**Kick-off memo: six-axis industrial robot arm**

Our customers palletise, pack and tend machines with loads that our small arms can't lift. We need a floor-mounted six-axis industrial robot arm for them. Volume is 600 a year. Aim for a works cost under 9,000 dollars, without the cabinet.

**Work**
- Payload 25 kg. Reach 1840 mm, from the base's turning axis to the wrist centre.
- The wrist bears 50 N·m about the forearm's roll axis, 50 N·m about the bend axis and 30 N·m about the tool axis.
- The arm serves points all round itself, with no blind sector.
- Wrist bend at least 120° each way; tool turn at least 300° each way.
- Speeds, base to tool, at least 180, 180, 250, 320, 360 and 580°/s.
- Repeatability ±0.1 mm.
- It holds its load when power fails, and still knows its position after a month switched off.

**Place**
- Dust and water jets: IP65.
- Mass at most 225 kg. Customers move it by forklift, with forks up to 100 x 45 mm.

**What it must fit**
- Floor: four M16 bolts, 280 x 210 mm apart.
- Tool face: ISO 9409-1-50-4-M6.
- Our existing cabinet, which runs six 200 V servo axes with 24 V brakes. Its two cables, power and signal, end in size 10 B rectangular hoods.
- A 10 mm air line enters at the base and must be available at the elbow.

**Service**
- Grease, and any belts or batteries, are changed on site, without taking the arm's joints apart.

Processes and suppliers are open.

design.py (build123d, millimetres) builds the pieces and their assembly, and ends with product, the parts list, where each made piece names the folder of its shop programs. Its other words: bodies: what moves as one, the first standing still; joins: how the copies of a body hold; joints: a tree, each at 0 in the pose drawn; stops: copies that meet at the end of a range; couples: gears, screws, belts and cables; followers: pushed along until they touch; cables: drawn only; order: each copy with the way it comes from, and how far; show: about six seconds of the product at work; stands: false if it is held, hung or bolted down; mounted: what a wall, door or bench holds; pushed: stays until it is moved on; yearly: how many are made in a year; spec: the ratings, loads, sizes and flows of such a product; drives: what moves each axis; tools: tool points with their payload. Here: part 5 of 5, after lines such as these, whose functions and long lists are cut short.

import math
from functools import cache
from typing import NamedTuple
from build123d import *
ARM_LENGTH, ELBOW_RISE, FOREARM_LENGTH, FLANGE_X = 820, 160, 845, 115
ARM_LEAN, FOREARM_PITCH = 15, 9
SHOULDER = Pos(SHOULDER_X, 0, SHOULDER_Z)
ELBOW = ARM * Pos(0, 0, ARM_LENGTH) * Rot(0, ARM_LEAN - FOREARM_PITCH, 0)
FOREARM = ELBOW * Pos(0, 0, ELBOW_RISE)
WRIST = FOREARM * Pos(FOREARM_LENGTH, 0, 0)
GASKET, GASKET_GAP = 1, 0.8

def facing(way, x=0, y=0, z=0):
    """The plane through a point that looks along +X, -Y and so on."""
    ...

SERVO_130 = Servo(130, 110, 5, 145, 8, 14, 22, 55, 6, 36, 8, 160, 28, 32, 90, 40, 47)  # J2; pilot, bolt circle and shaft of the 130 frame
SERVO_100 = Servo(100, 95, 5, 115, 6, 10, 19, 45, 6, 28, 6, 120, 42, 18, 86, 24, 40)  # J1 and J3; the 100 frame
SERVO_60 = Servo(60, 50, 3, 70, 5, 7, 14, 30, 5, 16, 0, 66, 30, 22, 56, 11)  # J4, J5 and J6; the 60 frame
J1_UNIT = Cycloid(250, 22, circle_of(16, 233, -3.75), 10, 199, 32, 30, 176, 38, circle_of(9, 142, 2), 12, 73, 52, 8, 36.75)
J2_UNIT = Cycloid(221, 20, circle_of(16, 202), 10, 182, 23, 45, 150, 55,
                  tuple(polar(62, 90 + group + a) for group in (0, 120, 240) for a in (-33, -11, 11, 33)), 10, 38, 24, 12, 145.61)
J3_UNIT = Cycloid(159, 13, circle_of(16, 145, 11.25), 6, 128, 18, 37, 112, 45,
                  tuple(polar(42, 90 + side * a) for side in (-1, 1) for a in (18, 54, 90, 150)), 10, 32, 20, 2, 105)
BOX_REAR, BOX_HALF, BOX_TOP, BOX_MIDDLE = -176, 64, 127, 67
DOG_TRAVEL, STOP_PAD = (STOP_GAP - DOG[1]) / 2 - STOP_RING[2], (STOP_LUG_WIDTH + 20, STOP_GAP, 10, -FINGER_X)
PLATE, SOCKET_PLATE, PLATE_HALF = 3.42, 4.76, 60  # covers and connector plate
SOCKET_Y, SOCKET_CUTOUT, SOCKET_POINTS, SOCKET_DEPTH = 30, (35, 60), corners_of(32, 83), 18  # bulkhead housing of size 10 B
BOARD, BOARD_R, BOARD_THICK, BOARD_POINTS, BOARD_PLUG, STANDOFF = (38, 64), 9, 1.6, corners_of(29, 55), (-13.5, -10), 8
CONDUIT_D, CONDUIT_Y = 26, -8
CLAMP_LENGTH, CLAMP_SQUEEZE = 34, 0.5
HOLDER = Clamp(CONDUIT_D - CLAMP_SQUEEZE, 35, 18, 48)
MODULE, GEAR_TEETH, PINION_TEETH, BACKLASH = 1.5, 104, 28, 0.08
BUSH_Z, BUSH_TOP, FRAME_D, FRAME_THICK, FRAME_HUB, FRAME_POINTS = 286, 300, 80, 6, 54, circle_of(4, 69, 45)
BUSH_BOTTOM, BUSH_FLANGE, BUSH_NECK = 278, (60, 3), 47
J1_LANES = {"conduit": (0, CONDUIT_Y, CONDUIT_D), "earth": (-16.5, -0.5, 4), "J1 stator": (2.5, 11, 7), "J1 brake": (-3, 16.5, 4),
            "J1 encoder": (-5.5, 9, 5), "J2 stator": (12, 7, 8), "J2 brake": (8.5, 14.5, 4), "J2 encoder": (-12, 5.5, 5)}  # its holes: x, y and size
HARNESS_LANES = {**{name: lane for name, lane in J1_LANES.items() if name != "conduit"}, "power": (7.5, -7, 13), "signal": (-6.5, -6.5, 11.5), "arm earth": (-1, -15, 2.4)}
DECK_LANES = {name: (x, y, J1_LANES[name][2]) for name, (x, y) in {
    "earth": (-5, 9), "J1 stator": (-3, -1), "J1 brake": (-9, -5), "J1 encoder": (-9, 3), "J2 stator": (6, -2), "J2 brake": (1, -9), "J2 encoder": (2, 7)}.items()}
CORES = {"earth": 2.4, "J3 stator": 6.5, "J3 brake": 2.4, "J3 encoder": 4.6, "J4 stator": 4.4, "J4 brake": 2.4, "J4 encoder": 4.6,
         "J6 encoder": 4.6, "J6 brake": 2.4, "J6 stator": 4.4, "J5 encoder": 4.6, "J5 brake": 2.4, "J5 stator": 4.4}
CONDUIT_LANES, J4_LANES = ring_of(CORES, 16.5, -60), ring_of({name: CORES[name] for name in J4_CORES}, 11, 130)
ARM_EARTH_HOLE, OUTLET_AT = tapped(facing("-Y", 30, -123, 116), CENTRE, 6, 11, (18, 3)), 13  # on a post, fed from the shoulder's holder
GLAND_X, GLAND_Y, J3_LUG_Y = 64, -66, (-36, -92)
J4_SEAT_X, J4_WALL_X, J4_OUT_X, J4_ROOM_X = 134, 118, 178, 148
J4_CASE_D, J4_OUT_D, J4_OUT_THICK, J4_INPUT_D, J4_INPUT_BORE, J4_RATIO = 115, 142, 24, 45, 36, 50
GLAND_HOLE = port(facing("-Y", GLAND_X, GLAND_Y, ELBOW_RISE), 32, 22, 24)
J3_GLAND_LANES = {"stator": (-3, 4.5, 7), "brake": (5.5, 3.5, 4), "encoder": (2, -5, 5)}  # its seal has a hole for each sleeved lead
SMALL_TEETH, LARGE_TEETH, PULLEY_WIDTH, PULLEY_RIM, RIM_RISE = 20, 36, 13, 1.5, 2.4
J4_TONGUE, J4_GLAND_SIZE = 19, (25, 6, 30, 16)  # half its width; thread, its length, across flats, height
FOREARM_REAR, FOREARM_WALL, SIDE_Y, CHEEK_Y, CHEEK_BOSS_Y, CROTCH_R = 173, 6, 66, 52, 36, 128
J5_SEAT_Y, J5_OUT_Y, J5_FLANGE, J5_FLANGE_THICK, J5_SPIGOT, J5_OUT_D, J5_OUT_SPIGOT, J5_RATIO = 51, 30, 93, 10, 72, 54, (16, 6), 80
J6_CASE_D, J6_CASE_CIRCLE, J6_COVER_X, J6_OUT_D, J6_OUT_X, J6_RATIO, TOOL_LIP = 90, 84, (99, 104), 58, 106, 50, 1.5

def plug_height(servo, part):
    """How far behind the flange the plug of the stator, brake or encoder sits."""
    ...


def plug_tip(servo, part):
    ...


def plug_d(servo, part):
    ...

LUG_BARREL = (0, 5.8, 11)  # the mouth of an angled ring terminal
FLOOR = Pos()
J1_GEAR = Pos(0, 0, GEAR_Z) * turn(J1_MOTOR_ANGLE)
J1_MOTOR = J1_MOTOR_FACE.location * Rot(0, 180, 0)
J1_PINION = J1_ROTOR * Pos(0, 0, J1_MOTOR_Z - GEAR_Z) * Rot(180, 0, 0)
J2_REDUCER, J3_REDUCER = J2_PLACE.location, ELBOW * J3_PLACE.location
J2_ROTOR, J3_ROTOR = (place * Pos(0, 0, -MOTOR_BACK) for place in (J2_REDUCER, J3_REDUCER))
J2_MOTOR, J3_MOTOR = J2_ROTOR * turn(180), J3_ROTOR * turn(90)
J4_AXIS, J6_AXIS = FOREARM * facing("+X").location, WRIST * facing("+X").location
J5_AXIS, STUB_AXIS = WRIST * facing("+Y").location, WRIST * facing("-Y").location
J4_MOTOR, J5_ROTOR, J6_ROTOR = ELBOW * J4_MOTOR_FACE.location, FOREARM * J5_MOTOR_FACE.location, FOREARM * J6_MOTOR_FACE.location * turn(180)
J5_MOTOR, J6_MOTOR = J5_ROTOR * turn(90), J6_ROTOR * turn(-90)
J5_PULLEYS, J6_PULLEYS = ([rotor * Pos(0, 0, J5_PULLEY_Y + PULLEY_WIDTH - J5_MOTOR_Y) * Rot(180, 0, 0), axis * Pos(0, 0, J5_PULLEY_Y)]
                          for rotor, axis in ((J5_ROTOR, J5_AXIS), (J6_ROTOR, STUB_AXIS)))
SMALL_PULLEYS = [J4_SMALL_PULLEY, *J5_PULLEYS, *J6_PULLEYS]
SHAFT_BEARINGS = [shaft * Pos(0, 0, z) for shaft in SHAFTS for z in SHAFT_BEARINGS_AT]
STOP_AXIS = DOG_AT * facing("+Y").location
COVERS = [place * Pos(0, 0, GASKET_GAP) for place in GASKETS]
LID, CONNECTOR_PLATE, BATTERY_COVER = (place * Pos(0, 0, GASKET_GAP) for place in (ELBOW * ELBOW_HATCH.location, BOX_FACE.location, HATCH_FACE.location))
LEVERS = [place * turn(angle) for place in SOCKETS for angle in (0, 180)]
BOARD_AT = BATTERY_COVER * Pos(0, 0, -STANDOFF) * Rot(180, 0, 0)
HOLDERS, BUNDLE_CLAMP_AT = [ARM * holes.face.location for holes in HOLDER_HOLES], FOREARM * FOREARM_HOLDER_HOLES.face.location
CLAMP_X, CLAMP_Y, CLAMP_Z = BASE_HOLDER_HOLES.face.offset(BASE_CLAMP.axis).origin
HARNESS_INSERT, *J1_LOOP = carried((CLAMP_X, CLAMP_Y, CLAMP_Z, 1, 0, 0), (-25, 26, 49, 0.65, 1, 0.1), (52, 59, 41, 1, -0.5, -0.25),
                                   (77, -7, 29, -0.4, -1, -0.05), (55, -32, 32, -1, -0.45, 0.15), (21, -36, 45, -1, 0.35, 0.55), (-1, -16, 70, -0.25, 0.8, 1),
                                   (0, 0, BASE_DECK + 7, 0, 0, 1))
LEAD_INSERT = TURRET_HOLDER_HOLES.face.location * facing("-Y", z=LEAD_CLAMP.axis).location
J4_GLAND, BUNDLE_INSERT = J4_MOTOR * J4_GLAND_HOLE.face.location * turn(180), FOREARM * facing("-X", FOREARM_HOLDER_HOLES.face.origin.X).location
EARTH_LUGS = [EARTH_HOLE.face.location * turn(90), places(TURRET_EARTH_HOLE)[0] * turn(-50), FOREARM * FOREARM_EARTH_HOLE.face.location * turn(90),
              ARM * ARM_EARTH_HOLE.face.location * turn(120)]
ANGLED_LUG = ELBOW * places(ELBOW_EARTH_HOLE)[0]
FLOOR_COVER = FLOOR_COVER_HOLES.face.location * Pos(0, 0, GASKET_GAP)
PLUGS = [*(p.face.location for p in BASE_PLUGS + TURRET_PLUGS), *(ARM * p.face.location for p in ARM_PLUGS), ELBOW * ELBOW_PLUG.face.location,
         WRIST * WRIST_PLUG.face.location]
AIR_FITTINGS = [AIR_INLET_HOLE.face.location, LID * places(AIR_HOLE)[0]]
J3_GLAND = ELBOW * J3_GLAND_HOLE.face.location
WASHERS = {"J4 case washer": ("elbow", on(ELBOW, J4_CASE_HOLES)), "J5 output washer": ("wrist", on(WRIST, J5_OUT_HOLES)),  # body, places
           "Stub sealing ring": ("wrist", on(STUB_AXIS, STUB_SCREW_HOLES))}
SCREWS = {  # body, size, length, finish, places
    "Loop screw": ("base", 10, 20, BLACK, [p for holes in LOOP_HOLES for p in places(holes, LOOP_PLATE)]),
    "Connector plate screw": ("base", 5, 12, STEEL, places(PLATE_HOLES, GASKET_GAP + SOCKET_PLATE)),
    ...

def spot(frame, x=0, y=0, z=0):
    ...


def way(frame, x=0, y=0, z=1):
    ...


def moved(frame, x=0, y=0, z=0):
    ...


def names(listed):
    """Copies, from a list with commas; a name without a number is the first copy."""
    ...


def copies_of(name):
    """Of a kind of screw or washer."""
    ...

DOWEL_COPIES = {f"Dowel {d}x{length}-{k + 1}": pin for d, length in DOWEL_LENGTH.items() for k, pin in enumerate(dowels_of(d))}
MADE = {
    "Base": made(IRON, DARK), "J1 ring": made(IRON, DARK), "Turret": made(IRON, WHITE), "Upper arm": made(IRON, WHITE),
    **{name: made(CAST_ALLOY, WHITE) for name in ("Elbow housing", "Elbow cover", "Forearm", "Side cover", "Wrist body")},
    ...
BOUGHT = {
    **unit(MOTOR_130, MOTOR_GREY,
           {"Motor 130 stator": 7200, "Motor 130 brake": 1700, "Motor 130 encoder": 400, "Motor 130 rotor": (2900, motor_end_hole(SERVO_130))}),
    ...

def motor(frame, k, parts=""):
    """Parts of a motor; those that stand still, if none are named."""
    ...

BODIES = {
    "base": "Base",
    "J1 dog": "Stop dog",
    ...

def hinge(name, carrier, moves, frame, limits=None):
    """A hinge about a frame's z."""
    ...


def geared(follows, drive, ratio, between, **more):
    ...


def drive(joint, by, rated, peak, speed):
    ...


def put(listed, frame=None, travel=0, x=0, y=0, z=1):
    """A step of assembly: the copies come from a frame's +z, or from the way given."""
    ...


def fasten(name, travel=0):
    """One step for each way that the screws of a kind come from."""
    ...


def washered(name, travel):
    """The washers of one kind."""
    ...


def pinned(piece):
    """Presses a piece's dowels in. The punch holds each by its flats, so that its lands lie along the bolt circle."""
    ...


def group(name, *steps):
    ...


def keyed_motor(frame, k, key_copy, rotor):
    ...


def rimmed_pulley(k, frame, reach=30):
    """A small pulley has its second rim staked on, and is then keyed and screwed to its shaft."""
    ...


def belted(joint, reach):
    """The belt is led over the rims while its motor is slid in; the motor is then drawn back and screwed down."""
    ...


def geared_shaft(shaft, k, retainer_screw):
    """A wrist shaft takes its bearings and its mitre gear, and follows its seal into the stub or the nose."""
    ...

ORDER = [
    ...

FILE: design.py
    group("nose", put("Wrist nose"), *pinned("Wrist nose"), *geared_shaft("J6 cross shaft", 2, "Nose retainer screw")),
    group("J5 reducer", put("J5 reducer case, J5 reducer output, J5 wave generator"), put("Key 5x10-1", J5_AXIS, 50, 1, 0, 0),
          *rimmed_pulley(3, J5_AXIS, 50), put("J5 output O-ring", J5_AXIS, 20, z=-1)),
    *[group(f"J{k + 3} motor", *keyed_motor(60, k, f"Key 5x16-{k}", rotor), put(f"J5 motor plate-{k - 1}", rotor, 40), *fasten(f"J{k + 3} motor screw", 130))
      for k, rotor in ((2, J5_ROTOR), (3, J6_ROTOR))],
    # J4 and the forearm
    group("J4 reducer", put("J4 reducer case, J4 reducer output, J4 wave generator"), put("J4 case O-ring", J4_AXIS, 50, z=-1),
          put("J4 output O-ring", J4_AXIS, 20)),
    group("forearm", put("Forearm"), *pinned("Forearm"), put("J4 guard tube", J4_AXIS, 30, z=-1),
          put("@J4 reducer", J4_AXIS, 100, z=-1), *fasten("J4 output screw", 100)),
    put("@forearm", J4_AXIS, 100), *washered("J4 case washer", 200), *fasten("J4 case screw", 220),
    put("Large pulley", J4_AXIS, 200, z=-1), *fasten("Pulley screw", 190),
    group("J4 motor", *keyed_motor(60, 1, "Key 5x16-1", J4_MOTOR), put("J4 motor plate", J4_MOTOR, 40), *fasten("J4 motor screw", 130),
          *rimmed_pulley(1, J4_MOTOR, 50)),
    put("@J4 motor", J4_MOTOR, 200, z=-1), *belted("J4", 190),
    {**put("J4 gland"), "path": [moved(J4_GLAND, z=10), moved(J4_GLAND, y=14), moved(J4_GLAND, z=190)]},
    # The wrist
    put("@wrist body", J6_AXIS, 130), put("J5 case O-ring", J5_AXIS, 30), put("@J5 reducer", J5_AXIS, 70), *fasten("J5 case screw"),
    *washered("J5 output washer", 110), *fasten("J5 output screw", 130), put("Stub lip seal", STUB_AXIS, 50), put("@stub", STUB_AXIS, 80),
    *washered("Stub sealing ring", 50), *fasten("Stub screw"), *rimmed_pulley(5, STUB_AXIS),
    put("Nose O-ring", J6_AXIS, 20), put("@nose", J6_AXIS, 100), *fasten("Nose screw"), put("J6 case O-ring", J6_AXIS, 20),
    put("J6 reducer case, J6 reducer cover, J6 reducer output, J6 wave generator", J6_AXIS, 30), *fasten("J6 case screw"), *fasten("J6 input screw", 40),
    put("J6 output O-ring", J6_AXIS, 20), put("@tool flange", J6_AXIS, 20), *fasten("Tool flange screw"),
    *[step for joint, rotor, k in (("J5", J5_ROTOR, 2), ("J6", J6_ROTOR, 4))
      for step in (put(f"@{joint} motor", rotor, 160), *rimmed_pulley(k, rotor), *belted(joint, 50))],
    put("Earth lug-3", EARTH_LUGS[2], 30), *fasten("Forearm earth screw"),
    put("Bundle clamp, Bundle insert", BUNDLE_CLAMP_AT, 100), *fasten("Forearm holder screw", 100),
    *[put(f"{piece}-{k + 1}", cover, 40) for piece in ("Side gasket", "Side cover") for k, cover in enumerate(COVERS)],
    *fasten("Side cover screw"),
    put("Conduit gland", ELBOW * GLAND_HOLE.face.location, 60), put("Cable gland", J3_GLAND, 40),
    put("Earth lug-4", EARTH_LUGS[3], 80), *fasten("Arm earth screw", 90),
    put("Conduit holder-1, Conduit holder-2", HOLDERS[0], 80), *fasten("Arm holder screw", 80),
    put("Elbow gasket", LID, 40), put("Elbow cover", LID, 40), *fasten("Elbow cover screw"),
    *[put(f"{piece}-{k + 1}", place, 90) for piece, spots in (("Grease plug", PLUGS), ("Air fitting", AIR_FITTINGS)) for k, place in enumerate(spots)],
    group("battery cover", put("Battery cover"), put("Standoff-1, Standoff-2, Standoff-3, Standoff-4", BOARD_AT, 20),
          put("Battery board", BOARD_AT, 20), *fasten("Board screw")),
    put("Battery gasket", BATTERY_COVER, 100), put("@battery cover", BATTERY_COVER, 120), *fasten("Battery cover screw", 100),
    put("Connector gasket", CONNECTOR_PLATE, 20), put("Connector plate", CONNECTOR_PLATE, 20), *fasten("Connector plate screw"),
    put("Socket gasket-1, Socket gasket-2", CONNECTOR_PLATE, 20),
    *[put(f"Connector socket-{k}, Connector lever-{2 * k - 1}, Connector lever-{2 * k}", CONNECTOR_PLATE, 40) for k in (1, 2)], *fasten("Socket screw", 50),
    {**put("Connector hood-1, Connector hood-2", CONNECTOR_PLATE, 30),
     "aside": {f"Connector lever-{k + 1}": moved(place, y=8) for k, place in enumerate(LEVERS)}},
    put("Floor gasket", FLOOR_COVER, 20), put("Floor cover", FLOOR_COVER, 20), *fasten("Floor cover screw"),
    put("Fork loop A-1, Fork loop B-1", FLOOR, 40, 0, -1, 0), put("Fork loop A-2, Fork loop B-2", FLOOR, 40, 0, 1, 0), *fasten("Loop screw"),
]


def run(body, frame, *points):
    """Points of a cable in a frame: (x, y, z) and its heading there."""
    return [[body, spot(frame, *p[:3]), way(frame, *p[3:])] for p in points]


def cable(d, finish, *runs):
    return {"d": d, "finish": finish, "through": [point for leg in runs for point in leg]}


def into_plug(body, place, servo, part, side=0):
    """A lead's end in a motor's plug: straight in, or from the plug's +x or -x side if it is an angled one."""
    tip, height = plug_tip(servo, part), plug_height(servo, part)
    return run(body, place, (side * plug_d(servo, part) / 2, tip - 0.25 * servo.plug, height, -side, 0, 0) if side else (0, tip, height, 0, -1, 0))


TRUNKS = {name: (x, CONDUIT_Y + y) for name, (x, y) in {"air": (0, -6.2), "power": (6.2, 3.6), "signal": (-6.2, 2.8), "arm earth": (-8, -4)}.items()}


def clamped(body, insert, lane, heading=1):
    """Through its hole in a clamp's insert."""
    return run(body, insert, *[(*lane[:2], heading * end * CLAMP_LENGTH / 2, 0, 0, heading) for end in (-1, 1)])


def up_j1(lead, first=0):
    """From the harness clamp, or from a later frame, round the loop and up the guard tube: to the bush's top, or side by side into the conduit."""
    (x, y, *_), top = (TRUNKS[lead], BUSH_BOTTOM) if lead in TRUNKS else (J1_LANES[lead], BUSH_TOP)
    return ([] if first else clamped("base", HARNESS_INSERT, HARNESS_LANES[lead])) + [
        point for frame in J1_LOOP[first:] for point in run("base", frame, (x, y, 0, 0, 0, 1))] + run("turret", FLOOR, (x, y, top, 0, 0, 1))


def from_socket(y, z):
    """The power socket lies toward -y, the signal socket toward +y."""
    return run("base", FLOOR, (SOCKET_BACK, y, z, 1, -y / 50, (CLAMP_Z - z) / 60))


def over_deck(lead):
    """A J1 or J2 lead: from its lane in the bush, in an arch to its place in the clamp on the turret's deck."""
    (lane_x, lane_y, _), held = J1_LANES[lead], clamped("turret", LEAD_INSERT, DECK_LANES[lead], -1)
    end_x, end_y, end_z = held[0][1]
    return run("turret", FLOOR, (lane_x + 0.55 * (end_x - lane_x), lane_y + 0.25 * (end_y - lane_y), end_z + 2, 1, 0.6, 0.1)) + held


def turret_lead(lead, socket, bend, motor_at, servo, side):
    return cable(J1_LANES[lead][2], LEAD, from_socket(*socket), up_j1(lead), over_deck(lead), run("turret", FLOOR, bend),
                 into_plug("turret", motor_at, servo, lead.split()[1], side))


def from_conduit(core):
    """The leads leave the conduit in a ring round the air tube."""
    x, z, *_ = CONDUIT_LANES.get(core, (0, 0))
    return run("elbow", ELBOW, (GLAND_X + x, GLAND_Y + 10, ELBOW_RISE + z, 0, 1, 0))


def j3_lead(part, across, bend):
    """Across the elbow to its gland, and from there in a sleeve to the motor."""
    x, y, sleeve = J3_GLAND_LANES[part]
    inner, outer = (run("elbow", J3_GLAND, (x, y, z, 0, 0, 1)) for z in (-14, 28))
    return [cable(CORES[f"J3 {part}"], LEAD, from_conduit(f"J3 {part}"), run("elbow", ELBOW, across), inner),
            cable(sleeve, LEAD, inner, outer, run("elbow", ELBOW, bend), into_plug("elbow", J3_MOTOR, SERVO_100, part, 1))]


def through_j4(core):
    """The bundle twists over the 250 mm between its gland and its clamp in the forearm, in the middle of the guard tube and clear of it."""
    (x, y, _), (_, length, _, height) = J4_LANES[core], J4_GLAND_SIZE
    return run("elbow", J4_GLAND, *[(x, y, z, 0, 0, -1) for z in (height, -length)]) + clamped("forearm", BUNDLE_INSERT, J4_LANES[core], -1)


def small_lead(core, across, body, motor_at, *bends):
    """A lead of J4, J5 or J6: from the conduit across the elbow, through J4 if its motor is in the forearm, and into its plug."""
    return cable(CORES[core], LEAD, from_conduit(core), run("elbow", ELBOW, across), through_j4(core) if core in J4_LANES else [],
                 run("forearm", FOREARM, *bends), into_plug(body, motor_at, SERVO_60, core.split()[1]))

# Rails. They come from the cabinet, which is left out, to the two sockets on the base.
#   Motor phases: 3 x 200 V and earth from six servo drivers on one DC bus, power socket. Breaker and fuses are in the cabinet.
#   The supply gives 4.5 kVA on average; the bus's capacitors and the transformer's overload bear the peaks.
#   Earth: 2.5 mm2 from the power socket to a screw of its own in base and turret, and 1.5 mm2 on to those of upper arm, elbow and forearm.
#   The wrist carries nothing electric.
#   Brakes: 24 V DC, 3.4 A in all, from each driver's brake output, power socket.
#   Encoders: 5 V DC, 0.15 A each, and a serial pair, from each driver's encoder input, signal socket.
#   Encoder back-up: 3.6 V, 0.3 mA, from the battery board; it joins the six encoder cables at the signal socket.
#   The pendant's stop button and enabling switch act on the cabinet's safety relay, which cuts all six drivers and drops the brakes.
# Axis  driver rated/peak  motor cores     brake cores, current   encoder cable    way
#   J1   9 A / 27 A        4 x 1.5 mm2     2 x 0.5 mm2, 0.8 A     3 pairs          guard tube
#   J2  18 A / 54 A        4 x 2.5 mm2     2 x 0.5 mm2, 0.9 A     3 pairs          guard tube
#   J3   9 A / 27 A        4 x 1.5 mm2     2 x 0.3 mm2, 0.8 A     3 pairs          conduit, three-hole gland on the elbow
#   J4  2.8 A / 8.4 A      4 x 0.5 mm2     2 x 0.3 mm2, 0.3 A     3 pairs          conduit
#   J5  2.8 A / 8.4 A      4 x 0.5 mm2     2 x 0.3 mm2, 0.3 A     3 pairs          conduit, J4 guard tube
#   J6  2.8 A / 8.4 A      4 x 0.5 mm2     2 x 0.3 mm2, 0.3 A     3 pairs          conduit, J4 guard tube
# Each lead ends in its motor's own keyed plug, which passes the J4 guard tube or the split gland: the J4 belt comes off over unplugged leads.
# Every motor lead and every encoder cable has a braided copper screen and a polyurethane sheath over thin-walled ETFE cores; the encoders' are
# twisted pairs. Each screen is bonded all round at its motor's plug and at the socket's screen clamp, and goes on to the driver.
# With the 10 mm air tube the leads of J3 to J6 fill 59 % of the conduit, a polyurethane hose of 26 x 23 for moving bends of radius 50.
LEAD, EARTH, AIR, CONDUIT = "black rubber", "green plastic", "blue plastic", "#1c1c1e plastic"
SOCKET_BACK = BOX_REAR - 2 * GASKET_GAP - SOCKET_PLATE + SOCKET_DEPTH
# The conduit begins in the deck's frame, so J1 doesn't twist it. It is clamped at the shoulder and at the elbow, and nothing slides in the upper arm:
# it is stretched straight between the holders, 5 and 7 clear of the windows' lips and 13 or more along the waist.
# Its free arc to the gland is 347 long, which gives J3 its whole range with bends of radius 53 or more.
CONDUIT_WAY = [
    *run("turret", FLOOR, (0, CONDUIT_Y, BUSH_BOTTOM, 0, 0, 1), (0, CONDUIT_Y, BUSH_TOP - 4, 0, 0, 1), (-8, -32, 347, -0.3, -1, 0.8),
         (34, -206, 313, 0.3, -1, -0.55), (43, -234, 306, 0.4, -1, 0)),
    *run("upper arm", FLOOR, (104, -287, 339, 1, -0.1, 0.8), (150, -204, 436, -0.05, 1, 0.65)),
    *[point for place in HOLDERS for point in clamped("upper arm", place * facing("+Y", z=HOLDER.axis).location, (0, 0))],
    *run("elbow", ELBOW, (15, -199, 31, 0.5, -1, 0.65), (67, -238, 92, 0.5, 0.05, 1), (81, -188, 158, -0.15, 1, 0.35), (GLAND_X, -108, ELBOW_RISE, 0, 1, 0)),
    *from_conduit("air")]
CABLES = [
    cable(CONDUIT_D, CONDUIT, CONDUIT_WAY),
    # In the base: the trunks and the air tube into the conduit, the earth, and the battery lead with slack to lift its cover off.
    *[cable(HARNESS_LANES[trunk][2], LEAD, from_socket(*socket), up_j1(trunk)) for trunk, socket in (("power", (-19, 62)), ("signal", (21, 50)))],
    cable(10, AIR, run("base", AIR_FITTINGS[0], (0, 0, -8, 0, 0, -1)), run("base", FLOOR, (53, 57, 72, 1, -0.3, -0.15)), up_j1("air", 2)),
    cable(4, EARTH, run("base", FLOOR, (SOCKET_BACK, -16, 90, 1, 0, 0), (-110, -4, 97, 1, 0.2, 0.2)), run("base", EARTH_LUGS[0], (0, 18, 4, 0, -1, 0))),
    cable(3, LEAD, run("base", BOARD_AT, (*BOARD_PLUG, BOARD_THICK + 6, 0, 0, 1)),
          run("base", FLOOR, (-130, 0, 103, -0.05, -1, 0.15), (-141, -34, 106, -1, 0, 0), (-152, -8, 104, 0, 1, -0.15),
              (SOCKET_BACK, 18, 92, -1, 0.3, -0.2))),
    # The turret's earth, and J1 and J2: motor, brake, encoder.
    cable(4, EARTH, run("base", EARTH_LUGS[0], (0, 18, 4, 0, 1, 0)), run("base", FLOOR, (-110, 2, 95, -1, 0.1, -0.6), (-128, 6, 52, 0.3, 0, -1)),
          up_j1("earth"), over_deck("earth"), run("turret", FLOOR, (68, 128, 312, 0.1, 0.2, -1)),
          run("turret", EARTH_LUGS[1], (0, 18, 4, 0, -1, 0))),
    turret_lead("J1 stator", (-30, 54), (44, 136, 350, -0.5, 0.8, 0.8), J1_MOTOR, SERVO_100, -1),
    turret_lead("J1 brake", (-36, 44), (34, 146, 385, -0.4, 0.3, 1), J1_MOTOR, SERVO_100, -1),
    turret_lead("J1 encoder", (17, 41), (36, 152, 410, -0.4, 0.3, 1), J1_MOTOR, SERVO_100, -1),
    turret_lead("J2 stator", (-30, 72), (86, 146, 336, 0.8, 1, 0.2), J2_MOTOR, SERVO_130, 1),
    turret_lead("J2 brake", (-38, 62), (80, 160, 346, 0.5, 1, 0.5), J2_MOTOR, SERVO_130, 1),
    turret_lead("J2 encoder", (28, 41), (80, 185, 362, 0.5, 1, 0.4), J2_MOTOR, SERVO_130, 1),
    # The earth of upper arm, elbow and forearm.
    cable(CORES["earth"], EARTH, run("base", EARTH_LUGS[0], (0, 18, 4, 0, 1, 0)),
          run("base", FLOOR, (-108, 6, 96, -1, 0.4, -0.6), (-122, 14, 68, 0.3, 0, -1)), up_j1("arm earth")),
    cable(CORES["earth"], EARTH, run("upper arm", HOLDERS[0], *[(0, OUTLET_AT, z, 0, 0, -1) for z in (HOLDER.axis - CONDUIT_D / 2, 0)]),
          run("upper arm", EARTH_LUGS[3], (0, 18, 4, 0, -1, 0))),
    cable(CORES["earth"], EARTH, from_conduit("earth"), run("elbow", ELBOW, (78, 1, 178, 0.1, 1, 0.2)), run("elbow", ANGLED_LUG, (*LUG_BARREL, 0, 0, -1))),
    cable(CORES["earth"], EARTH, run("elbow", ANGLED_LUG, (*LUG_BARREL, 0, 0, 1)),
          run("elbow", ELBOW, (54, 36, 148, -1, -0.9, -0.4), (50, -6, 146, 1, -0.5, 0.6)), through_j4("earth"),
          run("forearm", FOREARM, (460, -10, -40, 1, -0.1, 0), (615, -28, -40, 1, -0.3, 0)), run("forearm", EARTH_LUGS[2], (0, 18, 4, 0, -1, 0))),
    # J3, J4, and the air tube to its outlet.
    *j3_lead("stator", (77, -8, 180, -0.3, 1, 0.3), (0, 128, 116, -1, 0, -1)), *j3_lead("brake", (69, -10, 179, -0.2, 1, -0.1), (-24, 146, 116, -1, 0.1, -0.9)),
    *j3_lead("encoder", (64, -13, 181, -0.2, 1, -0.1), (-10, 168, 98, -1, 0.3, -1)),
    small_lead("J4 stator", (45, -19, 176, -0.9, 1, -0.1), "elbow", J4_MOTOR), small_lead("J4 brake", (43, -27, 168, -1, 0.7, -0.5), "elbow", J4_MOTOR),
    small_lead("J4 encoder", (29, -23, 170, -1, 0.6, 0.3), "elbow", J4_MOTOR),
    cable(10, AIR, from_conduit("air"), run("elbow", ELBOW, (65, -26, 168, -0.2, 1, 0.4), (35, 8, 178, -1, 0.3, 0)),
          run("elbow", AIR_FITTINGS[1], (0, 0, -8, 0, 0, 1))),
    # The forearm's leads swing back to turn into the J4 gland. J5's then pass over both motors and turn back into their plugs; J6's plugs face the clamp.
    *[small_lead(f"J5 {part}", across, "forearm", J5_MOTOR, (462, y, 33, 1, 0, 0.2), (598, over_y, 46, 1, 0, 0), (657, turn_y, 13, -0.3, -0.3, -1))
      for part, across, y, over_y, turn_y in (("stator", (48, -18, 159, 0.1, 1, 0.4), 0, -3, -4), ("brake", (53, -31, 150, -0.2, 1, 0.7), -7, -16, -26),
                                              ("encoder", (48, -23, 152, 0.1, 1, 0.3), -14, -26, -48))],
    small_lead("J6 stator", (43, -23, 151, 0, 1, -0.1), "forearm", J6_MOTOR), small_lead("J6 brake", (47, -14, 155, 0.7, 1, 0.4), "forearm", J6_MOTOR),
    small_lead("J6 encoder", (43, -20, 157, 0, 1, -0.1), "forearm", J6_MOTOR),
]


J2_POSE, J3_POSE = -ARM_LEAN, FOREARM_PITCH - ARM_LEAN
product = {
    "name": "Six-axis industrial robot arm, 25 kg, 1840 mm",
    "yearly": 600,
    "pieces": {**{name: {"folder": name.lower().replace(" ", "_"), **piece} for name, piece in MADE.items()}, **BOUGHT},
    "bodies": {body: [*names(listed), *(copy for name, kind in (SCREWS | WASHERS).items() if kind[0] == body for copy in copies_of(name)),
                      *(copy for copy, (_, carrier, _) in DOWEL_COPIES.items() if carrier == body)] for body, listed in BODIES.items()},
    "joins": [[*names(pair), "press"] for pair in (
        "Gear bearing inner, Centre gear", "J1 lip seal, Turret", "Cable bush, Turret", "Stop pin, Base", "Stop ring-1, Stop pin", "Stop ring-2, Stop pin",
        "Stub bearing inner, J5 stub", "Stub lip seal, Forearm", "Shaft lip seal-1, J5 stub", "Shaft lip seal-2, Wrist nose",
        "Gear pin-1, J6 input shaft", "Gear pin-2, J6 cross shaft", *(f"Shaft bearing inner-{k}, J6 {'input' if k < 3 else 'cross'} shaft" for k in (1, 2, 3, 4)),
        *(f"{copy}, {piece}" for copy, (piece, _, _) in DOWEL_COPIES.items()))]
             + [[f"Small pulley-{k + 1}", f"Pulley rim-{k + 1}", "stake"] for k in range(len(SMALL_PULLEYS))],
    "joints": [
        hinge("J1", "base", "turret", FLOOR, [-180, 180]),
        hinge("J2", "turret", "upper arm", SHOULDER * facing("+Y").location, [-90 - J2_POSE, 160 - J2_POSE]),
        hinge("J3", "upper arm", "elbow", J3_REDUCER, [-85 - J3_POSE, 155 - J3_POSE]),
        hinge("J4", "elbow", "forearm", J4_AXIS * Pos(0, 0, FOREARM_REAR), [-190, 190]),
        hinge("J5", "forearm", "wrist", J5_AXIS, [-135, 135]),
        hinge("J6", "wrist", "flange", J6_AXIS * Pos(0, 0, J6_OUT_X), [-360, 360]),
        hinge("J1 centre gear", "turret", "J1 centre gear", J1_GEAR), hinge("J1 rotor", "turret", "J1 rotor", J1_PINION),
        hinge("J2 rotor", "turret", "J2 rotor", J2_ROTOR), hinge("J3 rotor", "elbow", "J3 rotor", J3_ROTOR),
        hinge("J4 input", "elbow", "J4 input", J4_AXIS * Pos(0, 0, J4_SEAT_X)), hinge("J4 rotor", "elbow", "J4 rotor", J4_MOTOR),
        hinge("J5 input", "forearm", "J5 input", J5_PULLEYS[1]), hinge("J5 rotor", "forearm", "J5 rotor", J5_ROTOR),
        hinge("J6 cross shaft", "wrist", "J6 cross shaft", SHAFT_BEARINGS[3]), hinge("J6 input", "wrist", "J6 input", SHAFT_BEARINGS[1]),
        hinge("J6 rotor", "forearm", "J6 rotor", J6_ROTOR),
        {**hinge("J1 dog", "base", "J1 dog", STOP_AXIS, [-DOG_TRAVEL, DOG_TRAVEL]), "type": "slide"}],
    "followers": [{"joint": "J1 dog", "between": names("Stop dog, Stop finger"), "pushed": True}],
    "stops": [{"joint": "J1 dog", "at": side * DOG_TRAVEL, "between": names(f"Stop dog, Stop ring-{k}")} for k, side in ((1, -1), (2, 1))],
    "couples": [
        geared("J1 centre gear", "J1", -J1_UNIT.ratio, "J1 reducer input, J1 reducer carrier", unit=True),
        geared("J1 rotor", "J1 centre gear", -GEAR_TEETH / PINION_TEETH, "J1 pinion, Centre gear"),
        geared("J2 rotor", "J2", -J2_UNIT.ratio, "J2 reducer input, J2 reducer carrier", unit=True),
        geared("J3 rotor", "J3", -J3_UNIT.ratio, "J3 reducer input, J3 reducer carrier", unit=True),
        geared("J4 input", "J4", -J4_RATIO, "J4 wave generator, J4 reducer output", unit=True),
        geared("J4 rotor", "J4 input", LARGE_TEETH / SMALL_TEETH, "Small pulley-1, Large pulley", belt="J4 belt-1"),
        geared("J5 input", "J5", -J5_RATIO, "J5 wave generator, J5 reducer output", unit=True),
        geared("J5 rotor", "J5 input", 1, "Small pulley-2, Small pulley-3", belt="J5 belt-1"),
        geared("J6 cross shaft", "J6", -J6_RATIO, "J6 wave generator, J6 reducer output", unit=True),
        geared("J6 input", "J6 cross shaft", -1, "Mitre gear-1, Mitre gear-2"),
        geared("J6 rotor", "J6 input", 1, "Small pulley-4, Small pulley-5", belt="J6 belt-1")],
    # Rated: motor torque x ratio x 0.8 (cycloidal) or 0.7 (strain wave), or the reducer's limit on average torque if that is less.
    # Peak: the drivers' limit, within the torque that motor and reducer bear. J2's peak tilts the J1 reducer with 3120 N m of the 3920 allowed.
    # J2 and J3 reach their peaks only in an emergency stop. The J4 bearing then has 850 N m, about a quarter of its static rating.
    "drives": [
        drive("J1", motor(100, 1, "stator rotor"), 535, 1225, 204), drive("J2", motor(130, 1, "stator rotor"), 1140, 2690, 206),
        drive("J3", motor(100, 2, "stator rotor"), 410, 1030, 285), drive("J4", motor(60, 1, "stator rotor"), 80, 240, 360),
        drive("J5", motor(60, 2, "stator rotor"), 61, 96, 409), {**drive("J6", motor(60, 3, "stator rotor"), 33, 73, 654), "with": "J5"}],
    "tools": [{"on": "Tool flange-1", "at": spot(WRIST, FLANGE_X), "payload_kg": 25}],
    "cables": CABLES,
    "order": ORDER,
    "show": [
        {"move": {"J1": -50, "J2": 55, "J3": -5, "J5": 59}, "seconds": 1.3},
        {"move": {"J2": 70, "J3": -10, "J5": 19, "J6": 90}, "seconds": 0.7},
        {"move": {"J2": 25, "J3": 15, "J5": 89}, "seconds": 0.7},
        {"move": {"J1": 130, "J4": 90, "J6": -180}, "seconds": 1.5},
        {"move": {"J2": 65, "J3": 0, "J4": 0, "J5": 34, "J6": 0}, "seconds": 0.9},
        {"move": {"J1": 0, "J2": 0, "J3": 0, "J5": 0}, "seconds": 1.3}],
    "stands": False,
    "mounted": ["Base-1"],
    "spec": {"grams": 203000, "volts": 200, "ip": 65, "mates": [["Tool flange-1", "PCD 50"]],
             "loads": [{"on": "Tool flange-1", "newtons": 250, "way": [0, 0, -1], "at": spot(WRIST, FLANGE_X)},
                       {"joint": "J4", "newton_metres": 50}, {"joint": "J5", "newton_metres": 50}, {"joint": "J6", "newton_metres": 30}]},
}
